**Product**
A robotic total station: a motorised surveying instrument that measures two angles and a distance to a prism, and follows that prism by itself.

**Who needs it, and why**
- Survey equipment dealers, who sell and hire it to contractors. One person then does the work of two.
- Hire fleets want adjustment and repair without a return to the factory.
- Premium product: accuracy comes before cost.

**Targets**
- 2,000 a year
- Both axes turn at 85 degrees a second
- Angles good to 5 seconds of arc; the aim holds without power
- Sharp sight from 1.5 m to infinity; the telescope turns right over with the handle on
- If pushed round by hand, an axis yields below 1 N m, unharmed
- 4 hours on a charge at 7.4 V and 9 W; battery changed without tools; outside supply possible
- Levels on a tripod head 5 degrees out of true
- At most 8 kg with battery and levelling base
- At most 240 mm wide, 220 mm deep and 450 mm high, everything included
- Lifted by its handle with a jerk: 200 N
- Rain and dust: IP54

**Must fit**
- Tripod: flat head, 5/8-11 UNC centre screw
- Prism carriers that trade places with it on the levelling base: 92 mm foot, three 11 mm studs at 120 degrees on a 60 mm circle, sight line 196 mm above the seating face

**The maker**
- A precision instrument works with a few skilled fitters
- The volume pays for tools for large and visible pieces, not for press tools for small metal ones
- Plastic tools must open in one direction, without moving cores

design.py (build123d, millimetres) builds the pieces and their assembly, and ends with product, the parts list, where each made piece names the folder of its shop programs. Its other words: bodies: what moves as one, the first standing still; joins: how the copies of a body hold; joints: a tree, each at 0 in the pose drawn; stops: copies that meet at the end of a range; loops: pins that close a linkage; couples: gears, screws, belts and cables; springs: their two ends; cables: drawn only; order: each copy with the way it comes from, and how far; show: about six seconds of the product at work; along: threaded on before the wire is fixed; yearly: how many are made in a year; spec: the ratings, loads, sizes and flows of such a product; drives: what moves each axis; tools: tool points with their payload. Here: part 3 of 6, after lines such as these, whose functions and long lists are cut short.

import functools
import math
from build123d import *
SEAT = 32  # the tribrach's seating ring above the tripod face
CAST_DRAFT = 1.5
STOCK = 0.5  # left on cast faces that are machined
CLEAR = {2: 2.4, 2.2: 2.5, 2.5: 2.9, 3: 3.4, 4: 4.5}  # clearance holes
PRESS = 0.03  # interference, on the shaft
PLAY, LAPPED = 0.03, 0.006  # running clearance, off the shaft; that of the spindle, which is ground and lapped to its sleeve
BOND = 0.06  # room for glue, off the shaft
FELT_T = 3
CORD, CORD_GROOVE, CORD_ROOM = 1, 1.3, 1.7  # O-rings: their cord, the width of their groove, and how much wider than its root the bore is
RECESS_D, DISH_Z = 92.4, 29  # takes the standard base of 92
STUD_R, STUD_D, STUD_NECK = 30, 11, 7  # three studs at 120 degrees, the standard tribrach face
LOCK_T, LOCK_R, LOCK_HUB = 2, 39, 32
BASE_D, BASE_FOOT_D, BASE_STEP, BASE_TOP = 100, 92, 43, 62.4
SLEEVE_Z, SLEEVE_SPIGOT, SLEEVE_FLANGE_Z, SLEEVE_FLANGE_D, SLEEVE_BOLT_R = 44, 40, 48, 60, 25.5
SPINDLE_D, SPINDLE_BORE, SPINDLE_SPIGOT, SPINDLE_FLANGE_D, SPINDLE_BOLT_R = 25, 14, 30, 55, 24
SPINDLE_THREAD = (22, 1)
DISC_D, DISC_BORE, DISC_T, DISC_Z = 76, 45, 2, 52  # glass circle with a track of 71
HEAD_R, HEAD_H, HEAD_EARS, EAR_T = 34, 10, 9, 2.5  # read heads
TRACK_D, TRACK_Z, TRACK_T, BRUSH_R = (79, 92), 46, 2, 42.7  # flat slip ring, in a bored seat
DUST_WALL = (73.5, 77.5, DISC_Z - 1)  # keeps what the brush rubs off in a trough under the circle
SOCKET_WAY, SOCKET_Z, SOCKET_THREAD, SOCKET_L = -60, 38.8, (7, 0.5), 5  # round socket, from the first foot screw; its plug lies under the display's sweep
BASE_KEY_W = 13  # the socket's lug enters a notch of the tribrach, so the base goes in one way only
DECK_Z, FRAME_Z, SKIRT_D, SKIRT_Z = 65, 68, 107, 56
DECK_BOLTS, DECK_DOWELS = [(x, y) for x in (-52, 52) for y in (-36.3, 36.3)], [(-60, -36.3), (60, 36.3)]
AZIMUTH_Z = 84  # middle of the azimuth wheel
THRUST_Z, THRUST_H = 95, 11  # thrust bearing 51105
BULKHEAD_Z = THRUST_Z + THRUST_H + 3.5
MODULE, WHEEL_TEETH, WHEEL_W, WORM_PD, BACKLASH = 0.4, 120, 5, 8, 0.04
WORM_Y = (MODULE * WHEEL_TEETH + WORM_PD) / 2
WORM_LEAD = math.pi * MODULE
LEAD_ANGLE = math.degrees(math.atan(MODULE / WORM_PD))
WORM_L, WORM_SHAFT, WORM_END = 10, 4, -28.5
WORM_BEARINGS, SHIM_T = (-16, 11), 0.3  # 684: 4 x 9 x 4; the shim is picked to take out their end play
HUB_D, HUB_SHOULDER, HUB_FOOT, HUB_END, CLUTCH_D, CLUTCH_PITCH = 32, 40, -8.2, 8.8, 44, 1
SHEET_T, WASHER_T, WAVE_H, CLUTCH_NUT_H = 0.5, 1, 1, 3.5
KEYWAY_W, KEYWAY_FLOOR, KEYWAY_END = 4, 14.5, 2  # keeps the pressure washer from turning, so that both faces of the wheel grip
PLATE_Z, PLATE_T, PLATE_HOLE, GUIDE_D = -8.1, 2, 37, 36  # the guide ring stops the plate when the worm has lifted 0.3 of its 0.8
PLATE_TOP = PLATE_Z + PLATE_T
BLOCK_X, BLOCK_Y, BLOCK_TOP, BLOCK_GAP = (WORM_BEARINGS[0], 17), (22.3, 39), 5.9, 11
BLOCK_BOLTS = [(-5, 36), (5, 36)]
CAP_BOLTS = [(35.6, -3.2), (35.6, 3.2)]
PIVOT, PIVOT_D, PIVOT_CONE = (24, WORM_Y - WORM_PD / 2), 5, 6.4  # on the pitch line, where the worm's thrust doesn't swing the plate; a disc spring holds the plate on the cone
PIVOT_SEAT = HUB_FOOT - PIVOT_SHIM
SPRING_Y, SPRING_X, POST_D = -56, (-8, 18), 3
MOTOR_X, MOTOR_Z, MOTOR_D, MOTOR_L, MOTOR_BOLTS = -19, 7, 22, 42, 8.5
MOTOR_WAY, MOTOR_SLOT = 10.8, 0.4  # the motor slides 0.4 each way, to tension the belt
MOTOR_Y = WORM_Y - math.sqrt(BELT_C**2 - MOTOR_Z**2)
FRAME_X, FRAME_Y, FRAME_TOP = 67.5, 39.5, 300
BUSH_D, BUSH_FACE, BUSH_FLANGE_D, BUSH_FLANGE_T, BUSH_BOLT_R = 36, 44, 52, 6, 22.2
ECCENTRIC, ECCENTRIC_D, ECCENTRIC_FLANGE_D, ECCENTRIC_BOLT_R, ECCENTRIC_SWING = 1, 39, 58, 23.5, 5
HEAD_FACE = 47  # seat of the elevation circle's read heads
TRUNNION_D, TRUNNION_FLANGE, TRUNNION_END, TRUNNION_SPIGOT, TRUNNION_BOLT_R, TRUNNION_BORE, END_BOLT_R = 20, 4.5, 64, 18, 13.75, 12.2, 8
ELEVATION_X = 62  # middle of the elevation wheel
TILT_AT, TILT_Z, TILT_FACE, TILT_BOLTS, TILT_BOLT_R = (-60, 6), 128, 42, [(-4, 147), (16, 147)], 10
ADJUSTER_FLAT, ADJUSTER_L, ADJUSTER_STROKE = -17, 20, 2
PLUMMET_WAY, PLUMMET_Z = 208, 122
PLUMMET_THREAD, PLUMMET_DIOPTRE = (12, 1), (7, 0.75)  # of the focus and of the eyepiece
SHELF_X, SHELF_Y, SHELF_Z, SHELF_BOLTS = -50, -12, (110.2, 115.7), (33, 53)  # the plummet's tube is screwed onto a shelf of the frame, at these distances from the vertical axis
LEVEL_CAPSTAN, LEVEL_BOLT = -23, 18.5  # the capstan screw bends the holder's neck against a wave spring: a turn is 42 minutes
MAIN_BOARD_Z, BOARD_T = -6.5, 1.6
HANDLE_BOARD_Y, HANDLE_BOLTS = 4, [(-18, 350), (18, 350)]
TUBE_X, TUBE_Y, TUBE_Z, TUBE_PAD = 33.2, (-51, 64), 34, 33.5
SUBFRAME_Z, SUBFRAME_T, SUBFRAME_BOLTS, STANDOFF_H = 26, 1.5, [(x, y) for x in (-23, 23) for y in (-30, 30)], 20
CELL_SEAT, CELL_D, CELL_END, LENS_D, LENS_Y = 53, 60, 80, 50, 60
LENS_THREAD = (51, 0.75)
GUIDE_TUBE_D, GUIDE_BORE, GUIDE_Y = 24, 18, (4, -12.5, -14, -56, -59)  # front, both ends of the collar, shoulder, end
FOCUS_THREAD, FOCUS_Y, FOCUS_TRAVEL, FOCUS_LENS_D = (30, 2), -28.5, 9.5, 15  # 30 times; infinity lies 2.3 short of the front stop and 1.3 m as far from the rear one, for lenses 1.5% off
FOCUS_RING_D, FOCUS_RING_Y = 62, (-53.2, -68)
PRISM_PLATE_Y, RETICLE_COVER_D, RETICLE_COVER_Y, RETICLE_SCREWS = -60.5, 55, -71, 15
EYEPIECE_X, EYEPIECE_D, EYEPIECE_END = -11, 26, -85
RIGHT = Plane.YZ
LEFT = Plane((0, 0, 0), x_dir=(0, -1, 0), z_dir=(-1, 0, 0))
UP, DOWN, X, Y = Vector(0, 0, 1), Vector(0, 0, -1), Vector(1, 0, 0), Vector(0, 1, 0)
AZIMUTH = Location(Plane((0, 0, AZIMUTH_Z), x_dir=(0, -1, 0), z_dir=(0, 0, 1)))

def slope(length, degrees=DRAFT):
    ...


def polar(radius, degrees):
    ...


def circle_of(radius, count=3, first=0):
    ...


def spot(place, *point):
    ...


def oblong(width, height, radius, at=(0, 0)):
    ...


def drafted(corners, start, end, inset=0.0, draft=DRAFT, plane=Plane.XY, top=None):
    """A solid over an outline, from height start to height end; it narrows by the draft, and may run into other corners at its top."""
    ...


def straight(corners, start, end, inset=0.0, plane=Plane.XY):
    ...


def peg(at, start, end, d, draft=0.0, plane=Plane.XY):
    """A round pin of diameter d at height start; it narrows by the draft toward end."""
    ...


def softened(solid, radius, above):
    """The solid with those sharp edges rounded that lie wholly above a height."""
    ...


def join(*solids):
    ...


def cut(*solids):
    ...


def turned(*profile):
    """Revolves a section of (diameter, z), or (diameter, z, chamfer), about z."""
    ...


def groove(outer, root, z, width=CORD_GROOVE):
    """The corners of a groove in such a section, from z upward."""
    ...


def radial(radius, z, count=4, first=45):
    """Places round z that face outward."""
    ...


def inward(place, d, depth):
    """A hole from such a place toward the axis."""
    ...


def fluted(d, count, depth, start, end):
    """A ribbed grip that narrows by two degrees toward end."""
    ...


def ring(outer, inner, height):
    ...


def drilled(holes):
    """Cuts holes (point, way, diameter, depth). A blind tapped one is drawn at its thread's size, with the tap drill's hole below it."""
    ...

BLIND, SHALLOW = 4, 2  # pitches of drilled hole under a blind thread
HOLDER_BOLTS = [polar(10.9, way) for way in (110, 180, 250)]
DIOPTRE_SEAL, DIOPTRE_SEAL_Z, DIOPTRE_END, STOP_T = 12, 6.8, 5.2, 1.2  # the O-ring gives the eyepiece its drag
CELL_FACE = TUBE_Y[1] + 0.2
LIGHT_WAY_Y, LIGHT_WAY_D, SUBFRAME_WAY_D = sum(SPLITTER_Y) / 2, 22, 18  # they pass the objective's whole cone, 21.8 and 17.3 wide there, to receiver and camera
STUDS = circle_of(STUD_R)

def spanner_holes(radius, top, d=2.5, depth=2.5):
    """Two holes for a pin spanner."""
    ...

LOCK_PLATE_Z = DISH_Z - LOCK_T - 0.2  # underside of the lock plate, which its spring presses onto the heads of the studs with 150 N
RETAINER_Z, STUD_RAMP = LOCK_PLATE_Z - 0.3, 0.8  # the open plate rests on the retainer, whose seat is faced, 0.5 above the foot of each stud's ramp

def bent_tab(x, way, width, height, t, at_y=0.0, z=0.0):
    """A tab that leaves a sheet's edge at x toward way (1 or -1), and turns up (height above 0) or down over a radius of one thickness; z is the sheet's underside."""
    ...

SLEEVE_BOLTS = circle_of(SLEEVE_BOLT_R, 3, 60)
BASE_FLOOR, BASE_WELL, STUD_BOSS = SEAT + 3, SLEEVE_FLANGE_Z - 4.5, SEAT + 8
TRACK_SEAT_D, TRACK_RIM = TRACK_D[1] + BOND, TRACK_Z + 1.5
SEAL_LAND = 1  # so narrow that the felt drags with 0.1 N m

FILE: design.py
@functools.cache
def base_casting():
    with BuildPart() as base:
        turned((17, SEAT - STOCK), (BASE_FOOT_D - 0.6, SEAT - STOCK), (BASE_FOOT_D, BASE_STEP), (BASE_D - 0.6, BASE_STEP), (BASE_D, BASE_TOP), (BASE_D - 2 * SEAL_LAND, BASE_TOP), (BASE_D - 6, BASE_TOP - 1.5), (BASE_D - 6.8, TRACK_RIM), (TRACK_D[1] - 0.6, TRACK_RIM),
               (TRACK_D[1] - 0.8, TRACK_Z + STOCK), (BASE_FOOT_D - 6.4, TRACK_Z + STOCK), (BASE_FOOT_D - 7.2, BASE_FLOOR), (DUST_WALL[1] + 1, BASE_FLOOR), DUST_WALL[1:], DUST_WALL[::2], (DUST_WALL[0] - 1, BASE_FLOOR),
               (SLEEVE_SPIGOT + 7, BASE_FLOOR), (SLEEVE_SPIGOT + 6.2, SLEEVE_FLANGE_Z + STOCK), (SLEEVE_SPIGOT - 0.6, SLEEVE_FLANGE_Z + STOCK),
               (SLEEVE_SPIGOT - 0.8, SLEEVE_Z - 1), (SLEEVE_SPIGOT - 2, SLEEVE_Z - 1), (SLEEVE_SPIGOT - 2.8, BASE_FLOOR), (17.5, BASE_FLOOR))
        join(*(peg(at, SLEEVE_FLANGE_Z + STOCK, SEAT, 10.6, -CAST_DRAFT) for at in SLEEVE_BOLTS), *(Rot(0, 0, way) * drafted(oblong(16, 11, 4, (STUD_R - 0.5, 0)), STUD_BOSS, SEAT, 0, -2) for way in (0, 120, 240)))
        join(Rot(0, 0, SOCKET_WAY) * drafted(oblong(6, BASE_KEY_W, 1, (BASE_D / 2 - 3, 0)), BASE_STEP + 1.5, SEAT + STOCK, 0, 2) & peg((0, 0), SEAT, BASE_TOP, BASE_D - 0.8))
        cut(*(peg(at, BASE_WELL, SEAT - 1, 6.2, -2) for at in SLEEVE_BOLTS), *(peg(at, STUD_BOSS + 1, SEAT - 1, 4.6, 2) for at in STUDS))
    return base.part


SOCKET = Rot(0, 0, SOCKET_WAY) * Pos(0, 0, SOCKET_Z) * Location(RIGHT)
SOCKET_FACE = BASE_D / 2 - 1
BASE_HOLES = {"top": [((x, y, STUD_BOSS), DOWN, 6, 10.2) for x, y in STUDS]}


def make_base():
    with BuildPart() as base:
        add(base_casting())
        cut(peg((0, 0), SEAT - 2, SEAT, BASE_D), peg((0, 0), SLEEVE_FLANGE_Z, SLEEVE_FLANGE_Z + 1, 64), peg((0, 0), SLEEVE_Z - 1, BASE_TOP, SLEEVE_SPIGOT))
        drilled(BASE_HOLES["top"] + [((x, y, SLEEVE_FLANGE_Z), DOWN, CLEAR[3], 5.5) for x, y in SLEEVE_BOLTS])
        cut(peg((0, 0), TRACK_Z, TRACK_RIM + 1, TRACK_SEAT_D) - peg((0, 0), TRACK_Z - 1, BASE_TOP, TRACK_D[0] + 2))
        cut(SOCKET * peg((0, 0), BASE_FOOT_D / 2 - 5, BASE_D / 2, SOCKET_THREAD[0]), SOCKET * peg((0, 0), SOCKET_FACE, BASE_D / 2 + 1, 11))
    return base.part


def make_base_seal():
    """Greased felt under the deck, which runs on the rim of the base."""
    return ring(BASE_D + 0.6, BASE_D - 5, FELT_T)


STUD_END, STUD_SLOT = DISH_Z - LOCK_T - 3.5, (1.2, 1.5)


def stud_blank():
    """The lock plate climbs the cone on its head."""
    with BuildPart() as stud:
        turned((0, STUD_END), (STUD_D, STUD_END, 1.5), (STUD_D, LOCK_PLATE_Z - STUD_RAMP), (STUD_D - 2.4, LOCK_PLATE_Z), (STUD_NECK, LOCK_PLATE_Z), (STUD_NECK, DISH_Z + 0.2), (STUD_D, DISH_Z + 0.2), (STUD_D, SEAT),
               (4.6, SEAT), (4.6, SEAT + 1.6), (6, SEAT + 1.6), (6, STUD_BOSS, 0.7), (0, STUD_BOSS))
    return stud.part


def make_stud():
    with BuildPart() as stud:
        add(stud_blank())
        cut(straight(oblong(STUD_SLOT[0], 2 * STUD_D, 0), STUD_END, STUD_END + STUD_SLOT[1]))  # for a screwdriver
    return stud.part


def clutch_seat(z):
    """Shoulder, seat and thread that take the clutch of a wheel whose middle lies at z."""
    relief = z + WHEEL_W / 2 + SHEET_T + 0.5
    return [(HUB_SHOULDER, z + HUB_FOOT, 0.3), (HUB_D - PLAY, z + HUB_FOOT), (HUB_D - PLAY, relief), (HUB_D - 1.5, relief), (HUB_D - 1.5, relief + 1.6), (HUB_D - PLAY, relief + 1.6), (HUB_D - PLAY, z + HUB_END, 0.7)]


def keyway(z):
    """Cuts the keyway into that seat."""
    with BuildSketch(Plane((KEYWAY_FLOOR, 0, z), x_dir=UP, z_dir=X)) as slot:
        SlotCenterPoint((HUB_END, 0), (KEYWAY_END, 0), KEYWAY_W)
    extrude(slot.sketch, amount=3, mode=Mode.SUBTRACT)


SLEEVE_HOLES = [((x, y, SLEEVE_FLANGE_Z), UP, 3, 5) for x, y in SLEEVE_BOLTS]
SLEEVE_TOP, SLEEVE_STEP, SEAT_PILOT = AZIMUTH_Z + HUB_END, (44, DECK_Z - 0.4), (28, 2)  # the deck lies on the step until it is screwed to the frame


def make_sleeve():
    with BuildPart() as sleeve:
        turned((SPINDLE_D, SLEEVE_Z, 0.5), (SLEEVE_SPIGOT - PLAY, SLEEVE_Z, 0.5), (SLEEVE_SPIGOT - PLAY, SLEEVE_FLANGE_Z), (SLEEVE_FLANGE_D, SLEEVE_FLANGE_Z, 0.3), (SLEEVE_FLANGE_D, DISC_Z, 0.3),
               (DISC_BORE - 0.2, DISC_Z), (DISC_BORE - 0.2, DISC_Z + 3), (SLEEVE_STEP[0], DISC_Z + 4), (*SLEEVE_STEP, 0.3), (HUB_SHOULDER, SLEEVE_STEP[1]), *clutch_seat(AZIMUTH_Z),
               (SEAT_PILOT[0], SLEEVE_TOP, 0.3), (SEAT_PILOT[0], SLEEVE_TOP - SEAT_PILOT[1]), (SPINDLE_D, SLEEVE_TOP - SEAT_PILOT[1], 0.5))
        keyway(AZIMUTH_Z)
        drilled(SLEEVE_HOLES)
    return sleeve.part


def make_thrust_seat():
    """Carries and centres the housing washer of the 51105; it lifts off, to free the clutch."""
    pilot, foot, recess = SEAT_PILOT[0] - PLAY, SLEEVE_TOP - SEAT_PILOT[1] + 0.4, THRUST_BALL_BEARING_OD + 0.05
    with BuildPart() as seat:
        turned((SPINDLE_D + 0.6, foot), (pilot, foot, 0.3), (pilot, SLEEVE_TOP), (recess + 3, SLEEVE_TOP, 0.3), (recess + 3, THRUST_Z + 2, 0.3), (recess, THRUST_Z + 2, 0.3), (recess, THRUST_Z), (SPINDLE_D + 0.6, THRUST_Z))
    return seat.part


SPINDLE_FLANGE_Z, SPINDLE_SHOULDER, SPINDLE_TOP = THRUST_Z + THRUST_H, SLEEVE_Z - 0.25, BULKHEAD_Z + 3.5
SPINDLE_BOLTS = circle_of(SPINDLE_BOLT_R, 6, 30)


def make_spindle():
    d, end = SPINDLE_THREAD[0], SPINDLE_SHOULDER - 6.5
    with BuildPart() as spindle:
        turned((SPINDLE_BORE, end), (d, end, 0.7), (d, SPINDLE_SHOULDER - 1.6), (d - 1.5, SPINDLE_SHOULDER - 1.6), (d - 1.5, SPINDLE_SHOULDER), (SPINDLE_D - LAPPED, SPINDLE_SHOULDER, 0.5),
               (SPINDLE_D - LAPPED, SPINDLE_FLANGE_Z - 1.6), (SPINDLE_D - 1, SPINDLE_FLANGE_Z - 1.6), (SPINDLE_D - 1, SPINDLE_FLANGE_Z), (SPINDLE_FLANGE_D, SPINDLE_FLANGE_Z, 0.3), (SPINDLE_FLANGE_D, BULKHEAD_Z, 0.3),
               (SPINDLE_SPIGOT - PLAY, BULKHEAD_Z), (SPINDLE_SPIGOT - PLAY, SPINDLE_TOP, 0.5), (SPINDLE_BORE, SPINDLE_TOP, 0.5))
        drilled([((x, y, BULKHEAD_Z), DOWN, CLEAR[3], 4.5) for x, y in SPINDLE_BOLTS])
    return spindle.part


def ring_nut(outer, thread, height):
    with BuildPart() as nut:
        turned((thread, 0), (outer, 0, 0.4), (outer, height, 0.4), (thread, height))
        drilled(spanner_holes((outer + thread) / 4, height))
    return nut.part


SPINDLE_NUT = (35, SPINDLE_THREAD[0], 6)
CLUTCH_NUT = (CLUTCH_D, HUB_D, CLUTCH_NUT_H)


def make_spindle_nut():
    return ring_nut(*SPINDLE_NUT)


DECK_PIVOT, DECK_POST = (tuple(spot(AZIMUTH, *at))[:2] for at in (PIVOT, (SPRING_X[1], SPRING_Y)))
DECK_WAYS = [(-22, -22), (-22, 24), (33, 16)]  # cable ways, wide enough for the plugs; grommets shut them, and keep belt dust and grease off the circle


@functools.cache
def deck_casting():
    with BuildPart() as deck:
        add(drafted(oblong(2 * FRAME_X, 2 * FRAME_Y, 1), FRAME_Z, DECK_Z, 0, 2))
        add(peg((0, 0), FRAME_Z, SKIRT_Z, SKIRT_D, CAST_DRAFT))
        cut(peg((0, 0), SKIRT_Z - 1, DECK_Z, BASE_D + 1.8, CAST_DRAFT), peg((0, 0), DECK_Z - 1, FRAME_Z + 1, HUB_SHOULDER + 1.2, 3))
        join(peg(DECK_PIVOT, AZIMUTH_Z + PIVOT_SEAT + STOCK, FRAME_Z - 1, 6.6, -2), peg(DECK_POST, AZIMUTH_Z + PLATE_TOP, FRAME_Z - 1, 6.2, -2))
        cut(*(peg(at, DECK_Z - 1, FRAME_Z + 1, 10.5, 3) for at in DECK_WAYS))
    return deck.part


DECK_HOLES = {
    "top": [((s * HEAD_EARS, y, FRAME_Z), DOWN, 2, 4) for s in (-1, 1) for y in (-HEAD_R, HEAD_R)] + [((BRUSH_R, s * HEAD_EARS, FRAME_Z), DOWN, 2, 4) for s in (-1, 1)]
    + [((*DECK_PIVOT, AZIMUTH_Z + PIVOT_SEAT), DOWN, 3, 6, BLIND)],
    "reamed": [((*DECK_POST, AZIMUTH_Z + PLATE_TOP), DOWN, POST_D, 14), ((*DECK_DOWELS[0], FRAME_Z), DOWN, 3, 4)],
}
DOWEL_SLOT = (4, 3)  # the second dowel stands in a slot that points at the first
DOWEL_SLOT_AT = Plane((*DECK_DOWELS[1], FRAME_Z), x_dir=Vector(DECK_DOWELS[1]) - Vector(DECK_DOWELS[0]), z_dir=UP)


def make_deck():
    with BuildPart() as deck:
        add(deck_casting())
        cut(peg(DECK_PIVOT, AZIMUTH_Z + PIVOT_SEAT, AZIMUTH_Z, 8))
        drilled(DECK_HOLES["top"] + [((x, y, FRAME_Z), DOWN, CLEAR[3], 4) for x, y in DECK_BOLTS] + DECK_HOLES["reamed"])
        with BuildSketch(DOWEL_SLOT_AT):
            SlotOverall(*DOWEL_SLOT)
        extrude(amount=DECK_Z - FRAME_Z, mode=Mode.SUBTRACT)
    return deck.part


# ================================================================ worm drive
def make_worm_wheel():
    radius, flank = MODULE * WHEEL_TEETH / 2, math.tan(math.radians(20))
    half = [(radius + h, math.degrees((WORM_LEAD / 4 - BACKLASH / 2 - h * flank) / radius)) for h in (-1.25 * MODULE, MODULE)]
    tooth = [(r, -a) for r, a in half] + half[::-1]
    twist = math.degrees(slope(WHEEL_W / 2, LEAD_ANGLE) / radius)
    with BuildPart() as wheel:
        faces = [[(*polar(r, a + k * 360 / WHEEL_TEETH + s * twist), 0) for k in range(WHEEL_TEETH) for r, a in tooth] for s in (-1, 1)]
        add(drafted(faces[0], -WHEEL_W / 2, WHEEL_W / 2, draft=0, top=faces[1]))
        cut(peg((0, 0), -WHEEL_W, WHEEL_W, HUB_D))
    return wheel.part


SHIM_SEAT = WORM_BEARINGS[0] + 4 + SHIM_T


def worm_blank():
    tip, neck, journal = WORM_PD + 2 * MODULE, 5.5, WORM_SHAFT + 0.005
    with BuildPart() as blank:
        turned((0, WORM_END), (journal, WORM_END, 0.3), (journal, SHIM_SEAT), (neck, SHIM_SEAT), (neck, -WORM_L / 2), (tip, -WORM_L / 2), (tip, WORM_L / 2), (neck, WORM_L / 2),
               (neck, WORM_BEARINGS[1]), (journal, WORM_BEARINGS[1]), (journal, WORM_BEARINGS[1] + 4, 0.3), (0, WORM_BEARINGS[1] + 4))
    return blank.part


WORM_ROOT = WORM_PD - 2.5 * MODULE


def worm_gap(diameter):
    """Width of the worm's groove at a diameter."""
    return WORM_LEAD / 2 + (diameter - WORM_PD) * math.tan(math.radians(20))


def make_worm():
    sizes = (WORM_ROOT, WORM_PD + 2.4 * MODULE)
    section = Face(Wire.make_polygon([(d / 2, 0, s * worm_gap(d) / 2) for d, s in ((sizes[0], -1), (sizes[1], -1), (sizes[1], 1), (sizes[0], 1))]))
    groove = Solid.sweep(section, Edge.make_helix(WORM_LEAD, WORM_LEAD, WORM_PD / 2), is_frenet=True)
    with BuildPart() as worm:
        add(Rot(0, 0, 37) * worm_blank())
        for k in range(-5, 5):
            cut(Pos(0, 0, k * WORM_LEAD) * groove)
    return worm.part


BLOCK_HOLES = [((BLOCK_X[0], y, z), X, 2, 4.5, BLIND) for y, z in CAP_BOLTS]
BLOCK_NOTCH = WORM_Y + 5.2


def make_worm_block():
    with BuildPart() as block:
        with BuildSketch(Plane.XY.offset(PLATE_TOP)):
            with Locations((sum(BLOCK_X) / 2, sum(BLOCK_Y) / 2)):
                Rectangle(BLOCK_X[1] - BLOCK_X[0], BLOCK_Y[1] - BLOCK_Y[0])
            with Locations((0, BLOCK_NOTCH - 10)):
                RectangleRounded(2 * BLOCK_GAP, 20, 3, mode=Mode.SUBTRACT)
        extrude(amount=BLOCK_TOP - PLATE_TOP)
        cut(peg((WORM_Y, 0), BLOCK_X[0], WORM_BEARINGS[1] + 4, 9, plane=RIGHT), peg((WORM_Y, 0), 0, BLOCK_X[1], 7, plane=RIGHT))
        drilled(BLOCK_HOLES + [((x, y, BLOCK_TOP), DOWN, CLEAR[2], 14) for x, y in BLOCK_BOLTS])
    return block.part


def make_bearing_cap():
    with BuildPart() as cap:
        with BuildSketch():
            with Locations((sum(BLOCK_Y) / 2, 0)):
                RectangleRounded(BLOCK_Y[1] - BLOCK_Y[0], 12, 1.5)
            with Locations((WORM_Y, 0)):
                Circle(3.5, mode=Mode.SUBTRACT)
            with Locations(CAP_BOLTS):
                Circle(CLEAR[2] / 2, mode=Mode.SUBTRACT)
        extrude(amount=1)
    return cap.part


PLATE_EDGE, TAB_W, TAB_H = MOTOR_X + PLATE_T, 24, MOTOR_Z + 9 - PLATE_Z
PLATE = [(PLATE_EDGE, MOTOR_Y - TAB_W / 2, 0), (SPRING_X[0] - 5, MOTOR_Y - TAB_W / 2, 1), (SPRING_X[0] - 4, SPRING_Y - 4, 3), (SPRING_X[0] + 4, SPRING_Y - 4, 3), (SPRING_X[0] + 7, MOTOR_Y - 8, 4), (23.5, MOTOR_Y + 4, 6),
         (23.5, 10, 6), (30, 19, 4), (30, 29, 4), (12, 40, 3), (-16, 40, 3), (-23.5, 12, 6), (-23.5, -14, 4), (PLATE_EDGE + 2, MOTOR_Y + TAB_W / 2 + 2, 0.5), (PLATE_EDGE + 2, MOTOR_Y + TAB_W / 2, 0), (PLATE_EDGE, MOTOR_Y + TAB_W / 2, 0)]
PLATE_HOLES = [((x, y, PLATE_TOP), DOWN, 2, 3) for x, y in BLOCK_BOLTS]
PLATE_FITS = [((*PIVOT, PLATE_Z), UP, PIVOT_D, 3), ((SPRING_X[0], SPRING_Y, PLATE_TOP), DOWN, POST_D, 3)]


def motor_holes():
    """The hole for the motor's boss, and along y the slots for its screws."""
    with BuildSketch() as holes:
        Circle(MOTOR_WAY / 2)
        with Locations((0, -MOTOR_BOLTS), (0, MOTOR_BOLTS)):
            SlotCenterToCenter(MOTOR_SLOT, CLEAR[2], rotation=90)
    return holes.sketch

def make_drive_plate():
    with BuildPart() as plate:
        add(straight(PLATE, PLATE_Z, PLATE_TOP))
        join(bent_tab(PLATE_EDGE, -1, TAB_W, TAB_H, PLATE_T, MOTOR_Y, PLATE_Z))
        cut(peg((0, 0), PLATE_Z - 1, 0, PLATE_HOLE))
        extrude(Plane((MOTOR_X + 1, MOTOR_Y, MOTOR_Z), x_dir=UP, z_dir=-X) * motor_holes(), PLATE_T + 2, mode=Mode.SUBTRACT)
        drilled(PLATE_HOLES + PLATE_FITS)
        cut(Solid.make_cone(PIVOT_CONE / 2, 0, PIVOT_CONE / 2, Plane((*PIVOT, PLATE_Z))))
    return plate.part


def make_guide_ring():
    top = -WHEEL_W / 2 - SHEET_T
    with BuildPart() as guide:
        turned((HUB_D, HUB_FOOT, 0.4), (GUIDE_D, HUB_FOOT, 0.3), (GUIDE_D, PLATE_TOP + 0.1), (CLUTCH_D, PLATE_TOP + 0.1, 0.3), (CLUTCH_D, top, 0.3), (HUB_D, top, 0.3))
    return guide.part


def make_friction_sheet():
    """It is soaked in the worm's grease from new: 2 faces x 0.12 x 150 N x 19.2 mm slip at 0.7 N m. Cork that grips harder gets a softer wave washer."""
    return ring(CLUTCH_D, HUB_D + 0.3, SHEET_T)


def make_pressure_washer():
    with BuildPart() as washer:
        add(ring(CLUTCH_D, HUB_D + 0.3, WASHER_T))
        join(straight(oblong(3, KEYWAY_W - 0.5, 0.4, (KEYWAY_FLOOR + 1.8, 0)), 0, WASHER_T))
    return washer.part


def make_clutch_nut():
    return ring_nut(*CLUTCH_NUT)


PIVOT_TOP = PLATE_TOP + 0.4  # fitted height of the disc spring


def make_pivot_bush():
    with BuildPart() as bush:
        turned((3.1, HUB_FOOT), (PIVOT_CONE, HUB_FOOT), (PIVOT_CONE, PLATE_Z), (PIVOT_D - 0.2, PLATE_Z + (PIVOT_CONE - PIVOT_D + 0.2) / 2), (PIVOT_D - 0.2, PIVOT_TOP, 0.2), (3.1, PIVOT_TOP))
    return bush.part


SPRING_Z, SPRING_D, SPRING_WIRE, POST_GROOVE = PLATE_TOP + 4, 4, 0.4, 2


def make_spring_post():
    with BuildPart() as pin:
        turned((0, PLATE_Z), (POST_D + PRESS, PLATE_Z, 0.3), (POST_D + PRESS, SPRING_Z - 0.5), (POST_GROOVE, SPRING_Z - 0.5), (POST_GROOVE, SPRING_Z + 0.5), (POST_D + PRESS, SPRING_Z + 0.5), (POST_D + PRESS, SPRING_Z + 2.5, 0.3), (0, SPRING_Z + 2.5))
    return pin.part


SPRING_ENDS = (SPRING_X[0] - POST_GROOVE / 2, SPRING_X[1] + POST_GROOVE / 2)  # the hooks bear on the far sides of the grooves
SPRING_L, SPRING_FREE, SPRING_COILS = SPRING_ENDS[1] - SPRING_ENDS[0], 14.8, 20  # 0.24 N/mm: 3.2 N on an arm of 80 keep the worm in mesh up to 0.7 N m


def make_mesh_spring():
    return ring(SPRING_D, SPRING_D - 2 * SPRING_WIRE, SPRING_L)


# ================================================================ elevation axis: z runs outward along the tilt axis
TRUNNION_COLLAR = TUBE_PAD + TRUNNION_FLANGE
TRUNNION_BOLTS, END_BOLTS, BUSH_BOLTS = circle_of(TRUNNION_BOLT_R, 3, 90), circle_of(END_BOLT_R, 3, 30), circle_of(BUSH_BOLT_R)
TRUNNION_HOLES = [((x, y, TRUNNION_END), DOWN, 2, 4.5, BLIND) for x, y in END_BOLTS]
TRUNNION_SINK, CAPSULE_SEAT = 2.7, 44
CAPSULE_SOCKET = (26.5, TUBE_PAD - 3.1)  # it is wired to the boards before the hoods go on; the rotor plugs into it


def make_trunnion():
    with BuildPart() as trunnion:
        turned((6, TUBE_PAD - 3), (TRUNNION_SPIGOT - PLAY, TUBE_PAD - 3, 0.5), (TRUNNION_SPIGOT - PLAY, TUBE_PAD), (BUSH_D - 1, TUBE_PAD, 0.3), (BUSH_D - 1, TRUNNION_COLLAR, 0.3), (TRUNNION_D - 1, TRUNNION_COLLAR),
               (TRUNNION_D - 1, TRUNNION_COLLAR + 1.6), (TRUNNION_D - PLAY, TRUNNION_COLLAR + 1.6), (TRUNNION_D - PLAY, TRUNNION_END, 0.4), (TRUNNION_BORE, TRUNNION_END), (TRUNNION_BORE, CAPSULE_SEAT), (6, CAPSULE_SEAT))
        with Locations([(x, y, TRUNNION_COLLAR) for x, y in TRUNNION_BOLTS]):
            CounterBoreHole(CLEAR[2.5] / 2, 2.5, TRUNNION_SINK, TRUNNION_FLANGE + 0.5)
        drilled(TRUNNION_HOLES)
    return trunnion.part


BUSH_TOP, THRUST_SHIM, HUB_GAP = BUSH_FACE + BUSH_FLANGE_T, 0.1, 0.5  # a wave washer under the disc hub draws the left trunnion onto a shim
BUSH_END, BUSH_SINK, BUSH_NOSE, JOURNAL_FELT = TRUNNION_COLLAR + THRUST_SHIM, 2.3, (29, TRUNNION_COLLAR + 1.7), 2
BUSH_RELIEF = (16, 3.3)  # diameter and drop of a second bore: its edges carry the journal as a vee of 90 degrees
PLUNGER_HOLE = ((0, BUSH_FLANGE_D / 2, BUSH_FACE + BUSH_FLANGE_T / 2), -Y, 4, (BUSH_FLANGE_D - TRUNNION_D) / 2 + 1.5)  # a spring plunger holds it there


def countersunk(points, top, d, depth):
    """Holes for countersunk screws of ISO 10642."""
    cut(*(peg(at, top, top - depth, CLEAR[d]) for at in points), *(Solid.make_cone(1.12 * d + 0.05, 0, 1.12 * d + 0.05, Plane((*at, top), z_dir=DOWN)) for at in points))


def make_bush():
    with BuildPart() as bush:
        turned((TRUNNION_D, BUSH_END, 0.5), (BUSH_NOSE[0], BUSH_END, 0.3), BUSH_NOSE, (BUSH_D - PLAY, BUSH_NOSE[1], 0.5), (BUSH_D - PLAY, BUSH_FACE), (BUSH_FLANGE_D, BUSH_FACE, 0.3), (BUSH_FLANGE_D, BUSH_TOP, 0.3), (TRUNNION_D, BUSH_TOP, 0.3))
        cut(peg((0, -BUSH_RELIEF[1]), BUSH_END, BUSH_TOP, BUSH_RELIEF[0]))
        with Locations([(x, y, BUSH_TOP) for x, y in BUSH_BOLTS]):
            CounterBoreHole(CLEAR[2.5] / 2, 2.75, BUSH_SINK, BUSH_FLANGE_T + 0.5)
        drilled([PLUNGER_HOLE])
    return bush.part


SHOULDER_L, BUSH_SPRING_H, BUSH_RECESS_D = 4, 1.2, 16
BUSH_RECESS_Z, ADJUSTER_NOTCH = BUSH_FACE + SHOULDER_L - BUSH_SPRING_H, 17
BUSH_SLOTS = [Pos(ECCENTRIC, 0) * Rot(0, 0, way) * Pos(ECCENTRIC_BOLT_R, 0) for way in (60, 180, 300)]
BUSH_SLOT = oblong(CLEAR[4], CLEAR[4] + 2 * slope(ECCENTRIC_BOLT_R, ECCENTRIC_SWING), 2.2)
BUSH_NOTCHES = [oblong(20, 20, 3, (ADJUSTER_FLAT - 10, s * (ADJUSTER_NOTCH + 9))) for s in (-1, 1)]
ECCENTRIC_END = TRUNNION_COLLAR + 0.3  # its nose stands clear of the right trunnion, since the left bush locates the axis
ECCENTRIC_PLUNGER_HOLE = ((0, ECCENTRIC_FLANGE_D / 2, PLUNGER_HOLE[0][2]), -Y, 4, (ECCENTRIC_FLANGE_D - TRUNNION_D) / 2 + 1.5)


def eccentric_bush_blank():
    spigot = ECCENTRIC_D + 2 * ECCENTRIC + 1
    with BuildPart() as bush:
        turned((TRUNNION_D, ECCENTRIC_END, 0.5), (BUSH_NOSE[0], ECCENTRIC_END, 0.3), BUSH_NOSE, (spigot, BUSH_NOSE[1]), (spigot, BUSH_FACE), (ECCENTRIC_FLANGE_D, BUSH_FACE, 0.3), (ECCENTRIC_FLANGE_D, BUSH_TOP, 0.3), (TRUNNION_D, BUSH_TOP, 0.3))
    return bush.part


def make_eccentric_bush():
    """Each adjusting screw bears squarely on the flat of a notch."""
    with BuildPart() as bush:
        add(eccentric_bush_blank())
        cut(peg((0, 0), BUSH_NOSE[1], BUSH_FACE, ECCENTRIC_FLANGE_D) - peg((ECCENTRIC, 0), ECCENTRIC_END, BUSH_TOP, ECCENTRIC_D - PLAY))
        cut(peg((0, -BUSH_RELIEF[1]), ECCENTRIC_END, BUSH_TOP, BUSH_RELIEF[0]), *(straight(corners, BUSH_FACE, BUSH_TOP) for corners in BUSH_NOTCHES))
        for place in BUSH_SLOTS:
            cut(place * peg((3, 0), BUSH_RECESS_Z, BUSH_TOP, BUSH_RECESS_D), place * straight(BUSH_SLOT, BUSH_FACE, BUSH_TOP))
        drilled([ECCENTRIC_PLUNGER_HOLE])
    return bush.part


def make_journal_seal():
    """Greased felt between the trunnion's flange and the bush."""
    return ring(BUSH_D, BUSH_NOSE[0], JOURNAL_FELT)


HUB_WALL = TRUNNION_END + 2.5


def make_wheel_hub():
    with BuildPart() as hub:
        turned((TRUNNION_D, BUSH_TOP + HUB_GAP, 0.5), (HUB_SHOULDER, BUSH_TOP + HUB_GAP, 0.3), *clutch_seat(ELEVATION_X), (23, ELEVATION_X + HUB_END, 0.3), (23, HUB_WALL), (10, HUB_WALL), (10, TRUNNION_END), (TRUNNION_D, TRUNNION_END))
        keyway(ELEVATION_X)
        cut(*(peg(at, HUB_WALL, TRUNNION_END, CLEAR[2]) for at in END_BOLTS))
    return hub.part


CIRCLE_X = HEAD_FACE + HEAD_H + 1  # inner face of the elevation circle


def make_disc_hub():
    with BuildPart() as hub:
        turned((TRUNNION_D, BUSH_TOP + HUB_GAP, 0.5), (30, BUSH_TOP + HUB_GAP, 0.3), (30, CIRCLE_X - 1), (DISC_BORE - 0.2, CIRCLE_X - 1, 0.3), (DISC_BORE - 0.2, CIRCLE_X + DISC_T), (54, CIRCLE_X + DISC_T, 0.3), (54, CIRCLE_X + 5, 0.3),
               (30, CIRCLE_X + 5), (30, HUB_WALL - 0.5, 0.3), (TRUNNION_BORE, HUB_WALL - 0.5), (TRUNNION_BORE, TRUNNION_END), (TRUNNION_D, TRUNNION_END))
        cut(*(peg(at, HUB_WALL, TRUNNION_END, CLEAR[2]) for at in END_BOLTS))
    return hub.part


# ================================================================ plate level: z runs up from its seat
LEVEL_W, LEVEL_ENDS, LEVEL_BODY, LEVEL_FOOT, LEVEL_TAB, LEVEL_H = 7, (LEVEL_CAPSTAN - 3.5, LEVEL_BOLT + 3.5), (-18, 12), 15, 2, 4  # between body and foot it is a neck of 1
TUBE_VIAL, TUBE_VIAL_AT = (4, 22), (sum(LEVEL_BODY) / 2, 1.8)  # diameter and length; middle and floor of its bed
LEVEL_PLAN, LEVEL_BED = oblong(LEVEL_ENDS[1] - LEVEL_ENDS[0], LEVEL_W, 1.5, (sum(LEVEL_ENDS) / 2, 0)), oblong(TUBE_VIAL[1] + 4, TUBE_VIAL[0] + 0.1, 2, (TUBE_VIAL_AT[0], 0))
LEVEL_WINDOW, LEVEL_WINDOW_H, LEVEL_WINDOW_T = oblong(42.5, 11.5, 2.5, (3.75, 0)), 7, 1


def make_level_holder():
    with BuildPart() as holder:
        add(straight(LEVEL_PLAN, 0, LEVEL_H))
        cut(straight(oblong(50, 10, 0, (LEVEL_FOOT - 25, 0)), 0, WAVE_H), *(straight(oblong(20, 10, 0, (x + s * 10, 0)), LEVEL_TAB, LEVEL_H) for x, s in zip(LEVEL_BODY, (-1, 1))))
        cut(straight(LEVEL_BED, TUBE_VIAL_AT[1], LEVEL_H), *(peg((x, 0), 0, LEVEL_H, CLEAR[2.5]) for x in (LEVEL_CAPSTAN, LEVEL_BOLT)))
    return holder.part


def level_window_skin(inset=0.0):
    return softened(drafted(LEVEL_WINDOW, -bool(inset), LEVEL_WINDOW_H - inset, inset, 4), 2 - inset, 1)


def level_window_way():
    """The holder's free end reaches out of the window, to the capstan screw."""
    return drafted(oblong(6, LEVEL_W + 0.8, 0, (LEVEL_WINDOW[0][0], 0)), -1, LEVEL_H + 0.5, 0, 2)


def make_level_window():
    with BuildPart() as window:
        add(level_window_skin())
        cut(level_window_skin(LEVEL_WINDOW_T), level_window_way())
    return window.part


# ================================================================ plummet and tilt sensor
HOLDER_D, HOLDER_TOP, HOLDER_WAY = 28, PLUMMET_Z + 9, 8
PRISM_LEG = 10  # the prism lies in a milled corner, whose floor and wall aim it


def prism_holder_blank():
    with BuildPart() as holder:
        turned((9, SPINDLE_TOP - 7), (SPINDLE_BORE - BOND, SPINDLE_TOP - 7, 0.5), (SPINDLE_BORE - BOND, SPINDLE_TOP), (HOLDER_D, SPINDLE_TOP, 0.3), (HOLDER_D, HOLDER_TOP, 0.5), (9, HOLDER_TOP))
    return holder.part


def make_prism_holder():
    with BuildPart() as holder:
        add(prism_holder_blank())
        cut(peg((0, PLUMMET_Z), 0, HOLDER_D, HOLDER_WAY, plane=RIGHT))
        cut(straight(oblong(40, 40, 0, (PRISM_LEG / 2 - 20, 0)), PLUMMET_Z - PRISM_LEG / 2, HOLDER_TOP + 1))
    return holder.part


# Along the plummet's tube, from the vertical axis. Four screws move the head, and bring the mark onto that axis; the mark slides in it without turning
PLUMMET_COLLAR, PLUMMET_COLLAR_D, PLUMMET_END = (80, 98), 20.5, 120
PLUMMET_START, PLUMMET_KNOB_D, PLUMMET_KNOB_H, PLUMMET_KNOB_BORE = 102.5, 28, 10, 19
PLUMMET_LENS, PLUMMET_MARK, PLUMMET_RANGE = 48, 101, (-1.7, 3.9)  # it focuses from infinity to 0.5 m, 3 times, and stands at 1.5 m
HEAD_D, HEAD_SHIFT, HEAD_Z, HEAD_SEAL, HEAD_GROOVES = 14, 0.4, (82, 104), 15, (99.3, 102)
DRAW_D, DRAW_Z, DRAW_PIN_Z, DRAW_THREAD_Z, FOCUS_SLEEVE_END = 11.5, (83.5, 113), 86.5, 103, 111
PLUMMET_EYE_THREAD, PLUMMET_EYE_RANGE, PLUMMET_EYE_SEAL, PLUMMET_EYE_SEAL_Z, PLUMMET_STOP_BORE = (105.3, 108.3), 1.3, 6, 110, 5.5  # 5 dioptres each way
PLUMMET_STOP_Z = PLUMMET_EYE_THREAD[0] - PLUMMET_EYE_RANGE - STOP_T
PLUMMET_SET_Z, SLEEVE_SET_Z = PLUMMET_COLLAR[1] - 3.5, HEAD_GROOVES[0] + 1.05
PLUMMET_HOLES = [inward(place, 2, 4) for place in radial(PLUMMET_COLLAR_D / 2, PLUMMET_SET_Z)]
PLUMMET_SLEEVE_HOLE = ((0, -PLUMMET_COLLAR_D / 2, SLEEVE_SET_Z), Y, 2, 3)
DRAW_PIN_HOLE = ((DRAW_D / 2, 0, DRAW_PIN_Z), -X, 2, 2.5)


PLUMMET_D, PLUMMET_TIP, PLUMMET_FLAT, PLUMMET_FLAT_END = 14, HOLDER_D / 2 + 1, SHELF_Z[1] - PLUMMET_Z, 66  # it stops short of the prism's holder, so the spindle comes out without it
PLUMMET_FLAT_HOLES = [((0, PLUMMET_FLAT, r), Y, 2.5, 4.2) for r in SHELF_BOLTS]


def plummet_tube_blank():
    (start, end), room = PLUMMET_COLLAR, HEAD_D + 2 * HEAD_SHIFT
    with BuildPart() as tube:
        turned((6.5, PLUMMET_TIP), (PLUMMET_D, PLUMMET_TIP, 0.5), (PLUMMET_D, start),
               (PLUMMET_COLLAR_D, start, 0.5), (PLUMMET_COLLAR_D, end, 0.3), (room, end), (room, HEAD_Z[0] - 0.5), (8, HEAD_Z[0] - 0.5), (8, PLUMMET_LENS), (6.5, PLUMMET_LENS))
    return tube.part


def make_plummet_tube():
    with BuildPart() as tube:
        add(plummet_tube_blank())
        cut(straight(oblong(PLUMMET_D, 4, 0, (0, PLUMMET_FLAT - 2)), 0, PLUMMET_FLAT_END))
        drilled(PLUMMET_HOLES + PLUMMET_FLAT_HOLES)
    return tube.part


def make_plummet_head():
    (start, end), barrel = HEAD_Z, HEAD_SEAL + CORD_ROOM - PLAY
    mouth = DRAW_THREAD_Z + PLUMMET_RANGE[0] - 0.3
    with BuildPart() as head:
        turned((DRAW_D, start), (HEAD_D, start, 0.3), (HEAD_D, PLUMMET_COLLAR[1]), (barrel, PLUMMET_COLLAR[1]), *groove(barrel, HEAD_SEAL, HEAD_GROOVES[0], 2.1), *groove(barrel, HEAD_SEAL, HEAD_GROOVES[1]), (barrel, end, 0.2),
               (PLUMMET_THREAD[0] + 0.3, end), (PLUMMET_THREAD[0] + 0.3, mouth), (DRAW_D, mouth))
        with BuildSketch(Plane((0, 0, DRAW_PIN_Z + sum(PLUMMET_RANGE) / 2), x_dir=UP, z_dir=X)):
            SlotCenterToCenter(PLUMMET_RANGE[1] - PLUMMET_RANGE[0], FOCUS_PIN + 0.05)
        extrude(amount=HEAD_D, mode=Mode.SUBTRACT)
    return head.part


def make_plummet_drawtube():
    (start, end), (near, far), d, guide = DRAW_Z, PLUMMET_EYE_THREAD, PLUMMET_THREAD[0], PLUMMET_EYE_SEAL + CORD_ROOM
    with BuildPart() as tube:
        turned((9, start), (DRAW_D - PLAY, start, 0.3), (DRAW_D - PLAY, DRAW_THREAD_Z - 1.6), (d - 1.4, DRAW_THREAD_Z - 1.6), (d - 1.4, DRAW_THREAD_Z), (d, DRAW_THREAD_Z), (d, end, 0.6), (guide, end, 0.3), (guide, far),
               (PLUMMET_DIOPTRE[0], far), (PLUMMET_DIOPTRE[0], near), (8.4, near), (8.4, PLUMMET_MARK), (9, PLUMMET_MARK))
        drilled([DRAW_PIN_HOLE])
    return tube.part


def make_plummet_sleeve():
    """Turns on the head, where a screw keeps it, and drives the drawtube."""
    start, bore, step_z = PLUMMET_COLLAR[1] + 0.3, HEAD_SEAL + CORD_ROOM, HEAD_Z[1] + 0.3
    with BuildPart() as sleeve:
        turned((bore, start, 0.4), (PLUMMET_COLLAR_D, start, 0.3), (PLUMMET_COLLAR_D, PLUMMET_START), (PLUMMET_KNOB_BORE + PRESS, PLUMMET_START), (PLUMMET_KNOB_BORE + PRESS, FOCUS_SLEEVE_END, 0.4),
               (PLUMMET_THREAD[0], FOCUS_SLEEVE_END), (PLUMMET_THREAD[0], step_z), (bore, step_z))
        drilled([PLUMMET_SLEEVE_HOLE])
    return sleeve.part


def make_plummet_eyepiece():
    d, guide, far, shoulder = PLUMMET_DIOPTRE[0], PLUMMET_EYE_SEAL + CORD_ROOM - PLAY, PLUMMET_EYE_THREAD[1] + 0.1, DRAW_Z[1] + PLUMMET_EYE_RANGE
    with BuildPart() as eyepiece:
        turned((4, PLUMMET_STOP_Z), (PLUMMET_STOP_BORE + PRESS, PLUMMET_STOP_Z, 0.2), (PLUMMET_STOP_BORE + PRESS, PLUMMET_STOP_Z + STOP_T), (d, PLUMMET_STOP_Z + STOP_T, 0.4), (d, far), (d - 1.1, far), (d - 1.1, far + 1.2), (guide, far + 1.2),
               *groove(guide, PLUMMET_EYE_SEAL, PLUMMET_EYE_SEAL_Z), (guide, shoulder), (17, shoulder, 0.3), (17, PLUMMET_END, 1), (9, PLUMMET_END), (6, PLUMMET_END - 1.5), (6, PLUMMET_END - 5), (4, PLUMMET_END - 5))
    return eyepiece.part


def make_plummet_stop():
    return ring(8.2, PLUMMET_STOP_BORE, STOP_T)


def make_plummet_knob():
    with BuildPart() as knob:
        add(fluted(PLUMMET_KNOB_D, 30, 0.5, 0, PLUMMET_KNOB_H - 1.5))
        add(Solid.make_cone(PLUMMET_KNOB_D / 2 - 0.9, PLUMMET_KNOB_D / 2 - 2.5, 1.5, Plane.XY.offset(PLUMMET_KNOB_H - 1.5)))
        cut(peg((0, 0), -1, PLUMMET_KNOB_H + 1, PLUMMET_KNOB_BORE))
    return knob.part


# The lamp's pattern goes through a splitter cube and the lens, is mirrored from below at the oil's surface, and comes back onto the line sensor: 2 x 1.4 x 30 mm = 0.41 micron a second of arc
TILT_BOLTS_UP, TILT_END, TILT_CUBE = circle_of(TILT_BOLT_R, 3, 180), -38, 5
POOL_D, POOL_Z, POOL_DEPTH, TILT_TOP = 27, 6, 2, 11.5  # so wide that the meniscus leaves its middle flat
TILT_LAMP_Z = TILT_END + 4 + TILT_CUBE / 2
TILT_LAMP_HOLE = ((0, -6.5, TILT_LAMP_Z), Y, 3.1, 3.5)
TILT_HOLES = [((x, y, 0), UP, 2, 3.6, SHALLOW) for x, y in TILT_BOLTS_UP]


def make_tilt_cell():
    """Oil cup with the window in its floor; below it the lens, the splitter cube and the line sensor."""
    with BuildPart() as cell:
        turned((10, TILT_END), (13, TILT_END, 0.3), (13, 0), (25, 0, 0.3), (25, 4), (POOL_D + 3, 4, 0.3), (POOL_D + 3, TILT_TOP, 0.3), (POOL_D, TILT_TOP), (POOL_D, POOL_Z), (8, POOL_Z), (8, POOL_Z - 1.5), (6, POOL_Z - 1.5),
               (6, -1), (8, -1), (8, TILT_END + 4), (10, TILT_END + 4))
        drilled([TILT_LAMP_HOLE, *TILT_HOLES])
    return cell.part


def make_tilt_cap():
    with BuildPart() as cap:
        turned((0, TILT_TOP - 1.2), (POOL_D - BOND, TILT_TOP - 1.2, 0.3), (POOL_D - BOND, TILT_TOP), (POOL_D + 3, TILT_TOP), (POOL_D + 3, TILT_TOP + 2.2, 0.3), (0, TILT_TOP + 2.2))
    return cap.part


TILT_SHELF = TILT_AT[0] + TILT_FACE + 2 * PLATE_T  # from the cell's axis to the bend, against x
TILT_TAB_H = TILT_BOLTS[0][1] - TILT_Z + 6
TILT_PLATE, TILT_HOLE = [(-14.5, -16, 3), (-TILT_SHELF, -16, 0), (-TILT_SHELF, 16, 0), (-14.5, 16, 3)], 13.3


def make_tilt_bracket():
    with BuildPart() as bracket:
        add(straight(TILT_PLATE, -PLATE_T, 0))
        join(bent_tab(-TILT_SHELF, 1, 2 * TILT_PLATE[-1][1], TILT_TAB_H, PLATE_T, z=-PLATE_T))
        cut(peg((0, 0), -3, 1, TILT_HOLE), *(peg((y - TILT_AT[1], z - TILT_Z), 10, 20, CLEAR[2.5], plane=RIGHT) for y, z in TILT_BOLTS))
        cut(*(peg(at, -3, 1, CLEAR[2]) for at in TILT_BOLTS_UP))
    return bracket.part


# ================================================================ telescope optics: z is the sight line
LENS_EDGE, LENS_PLAY = 12.45, 0.03  # thickness of the objective at its rim, and the room round it, which sealant fills
LENS_RING_H, SPANNER_SLOT = 4.5, (1.5, 1.2)
SLIDE_PAD = (4, 1, 0.8)  # diameter, thickness and depth of a cork pad, which presses the slide to one side of its bore


def make_objective_cell():
    d, core = LENS_THREAD[0], LENS_THREAD[0] - LENS_THREAD[1]
    with BuildPart() as cell:
        turned((46, 56), (CELL_SEAT - PLAY, 56, 0.5), (CELL_SEAT - PLAY, CELL_FACE), (CELL_D, CELL_FACE, 0.3), (CELL_D, CELL_END, 1), (d + 3, CELL_END), (d + 2, CELL_END - 2), (d, CELL_END - 2),
               (d, LENS_Y + LENS_EDGE - 0.5), (core, LENS_Y + LENS_EDGE - 0.5), (core, LENS_Y + LENS_EDGE - 2.5), (LENS_D, LENS_Y + LENS_EDGE - 3), (LENS_D, LENS_Y), (46, LENS_Y))
    return cell.part


def make_lens_ring():
    with BuildPart() as lock:
        turned((LENS_D - 0.6, 0), (LENS_THREAD[0], 0, 0.3), (LENS_THREAD[0], LENS_RING_H, 0.5), (47, LENS_RING_H), (46, 3), (46, 1.4))
        cut(straight(oblong(SPANNER_SLOT[0], CELL_D, 0), LENS_RING_H - SPANNER_SLOT[1], LENS_RING_H))
    return lock.part


FOCUS_PIN, FOCUS_LENS_Z = 2, 4


def make_guide_tube():
    """Bonded into the telescope with retaining compound; the set screw holds it while that cures."""
    front, collar, collar_end, shoulder, end = GUIDE_Y
    with BuildPart() as tube:
        turned((GUIDE_BORE, end, 0.3), (22 - BOND, end, 0.3), (22 - BOND, shoulder), (GUIDE_TUBE_D - PLAY, shoulder, 0.2), (GUIDE_TUBE_D - PLAY, collar_end), (32, collar_end), (32, collar + 0.5, 0.3),
               (GUIDE_TUBE_D - PLAY, collar + 0.5), (GUIDE_TUBE_D - PLAY, front, 0.5), (21, front), (GUIDE_BORE, front - 12))
        with BuildSketch(Plane((0, 0, FOCUS_Y), x_dir=UP, z_dir=X)):
            SlotCenterToCenter(2 * FOCUS_TRAVEL, FOCUS_PIN + 0.05)
        extrude(amount=GUIDE_TUBE_D, mode=Mode.SUBTRACT)
    return tube.part


def make_lens_slide():
    with BuildPart() as slide:
        turned((13, -7), (GUIDE_BORE - 0.04, -7, 0.3), (GUIDE_BORE - 0.04, 7, 0.3), (FOCUS_LENS_D, 7), (FOCUS_LENS_D, FOCUS_LENS_Z), (13, FOCUS_LENS_Z))
        cut(peg((0, 0), 0, GUIDE_BORE, FOCUS_PIN, plane=RIGHT), peg((0, 0), GUIDE_BORE / 2 - SLIDE_PAD[2], GUIDE_BORE, SLIDE_PAD[0], plane=LEFT))
    return slide.part


def make_slide_pad():
    return ring(SLIDE_PAD[0], 0, SLIDE_PAD[1])


def make_focus_nut():
    with BuildPart() as nut:
        turned((GUIDE_TUBE_D + 0.05, -4), (FOCUS_THREAD[0], -4, 1.2), (FOCUS_THREAD[0], 4, 1.2), (GUIDE_TUBE_D + 0.05, 4))
        cut(peg((0, 0), 0, FOCUS_THREAD[0], FOCUS_PIN, plane=RIGHT))
    return nut.part


FOCUS_THREAD_END, SLEEVE_FRONT = FOCUS_Y - FOCUS_TRAVEL - 4.5, GUIDE_Y[2] - 0.6


def make_focus_sleeve():
    d, core, rear = FOCUS_THREAD[0], FOCUS_THREAD[0] - FOCUS_THREAD[1], GUIDE_Y[3] + 0.02
    with BuildPart() as sleeve:
        turned((GUIDE_TUBE_D, rear, 0.3), (d + PRESS, rear, 0.3), (d + PRESS, FOCUS_RING_Y[0]), (34, FOCUS_RING_Y[0], 0.3), (34, SLEEVE_FRONT, 0.3), (d, SLEEVE_FRONT),
               (d, FOCUS_THREAD_END), (core, FOCUS_THREAD_END), (core, FOCUS_THREAD_END - 4), (GUIDE_TUBE_D, FOCUS_THREAD_END - 4))
    return sleeve.part


PRISM_PLATE_HOLES = [((0, s * RETICLE_SCREWS, PRISM_PLATE_Y), UP, 2, 5.5) for s in (-1, 1)]
PRISM_PLATE_BOLTS = [(EYEPIECE_X + x, y) for x, y in HOLDER_BOLTS]


def make_prism_plate():
    with BuildPart() as plate:
        turned((9, PRISM_PLATE_Y), (RETICLE_COVER_D, PRISM_PLATE_Y, 0.3), (RETICLE_COVER_D, GUIDE_Y[3], 0.3), (22, GUIDE_Y[3], 0.3), (22, GUIDE_Y[4] - 0.2), (9, GUIDE_Y[4] - 0.2))
        drilled(PRISM_PLATE_HOLES)
        countersunk(PRISM_PLATE_BOLTS, GUIDE_Y[3], 2, 5)
    return plate.part


# Each optical unit lies on two screws in wide holes. It is set on the sight line before a collimator, and then clamped
SENSOR_W, EMITTER_Y, POINTER_X = 24, -14, -18.5
SENSOR_EARS, EMITTER_EARS, POINTER_EARS = [(s * 15, LIGHT_WAY_Y - 9) for s in (-1, 1)], [(s * 8.5, EMITTER_Y - 9) for s in (-1, 1)], [(POINTER_X - 2.5, LIGHT_WAY_Y + s * 6.5) for s in (-1, 1)]
SHUTTER_X, SHUTTER_Y, SHUTTER_Z, SHUTTER_SWING = 11.5, (2.5, 0.5), 6, 27  # the front of each motor, and the angle from which the blade swings down into the laser's beam
SHUTTER_SHAFT, BLADE_Z, BLADE_T = 1.5, 1.5, 0.5
GREY_D, GREY_SWEEP = 26, 330  # the grey wheel dims the beam 1000 to 1 over this angle: 4.8% for an eighth of a step
SUBFRAME_HOLES = [((x, y, SUBFRAME_T), DOWN, 2, SUBFRAME_T + 1) for x, y in SENSOR_EARS + EMITTER_EARS + POINTER_EARS]


def subframe_face():
    with BuildSketch() as face:
        RectangleRounded(53, 68, 3)
        with Locations(SUBFRAME_BOLTS):
            Circle(CLEAR[2.5] / 2, mode=Mode.SUBTRACT)
        with Locations((0, LIGHT_WAY_Y)):
            Circle(SUBFRAME_WAY_D / 2, mode=Mode.SUBTRACT)
        with Locations((-20, -8), (20, -8)):
            SlotOverall(16, 7, rotation=90, mode=Mode.SUBTRACT)
        with Locations((-SHUTTER_X, SHUTTER_Y[0] + BLADE_Z + BLADE_T / 2)):
            RectangleRounded(GREY_D - 1.5, 2, 0.5, mode=Mode.SUBTRACT)
    return face.sketch


def make_subframe():
    with BuildPart() as frame:
        extrude(subframe_face(), SUBFRAME_T)
        drilled(SUBFRAME_HOLES)
    return frame.part


# ================================================================ circuit boards, bare
def board(corners, holes, d, more=()):
    with BuildPart() as bare:
        add(straight(corners, 0, BOARD_T))
        cut(*(peg(at, -1, 3, size) for at, size in [*((at, d) for at in holes), *more]))
    return bare.part


ANGLE_BOARD_Z, SERVO_BOARD_Z, RADIO_BOARD_Z, HANDLE_BOARD_Z = 230, 96, 158.5, HANDLE_BOLTS[0][1]
CAPSULE_BOLTS = [(-7.5, 0), (7.5, 0)]
SCREEN_NOTCH = [(-39, -39.5, 0), (-39, -36, 0), (-27, -36, 0), (-27, -39.5, 0)]  # for the screen's flat cable
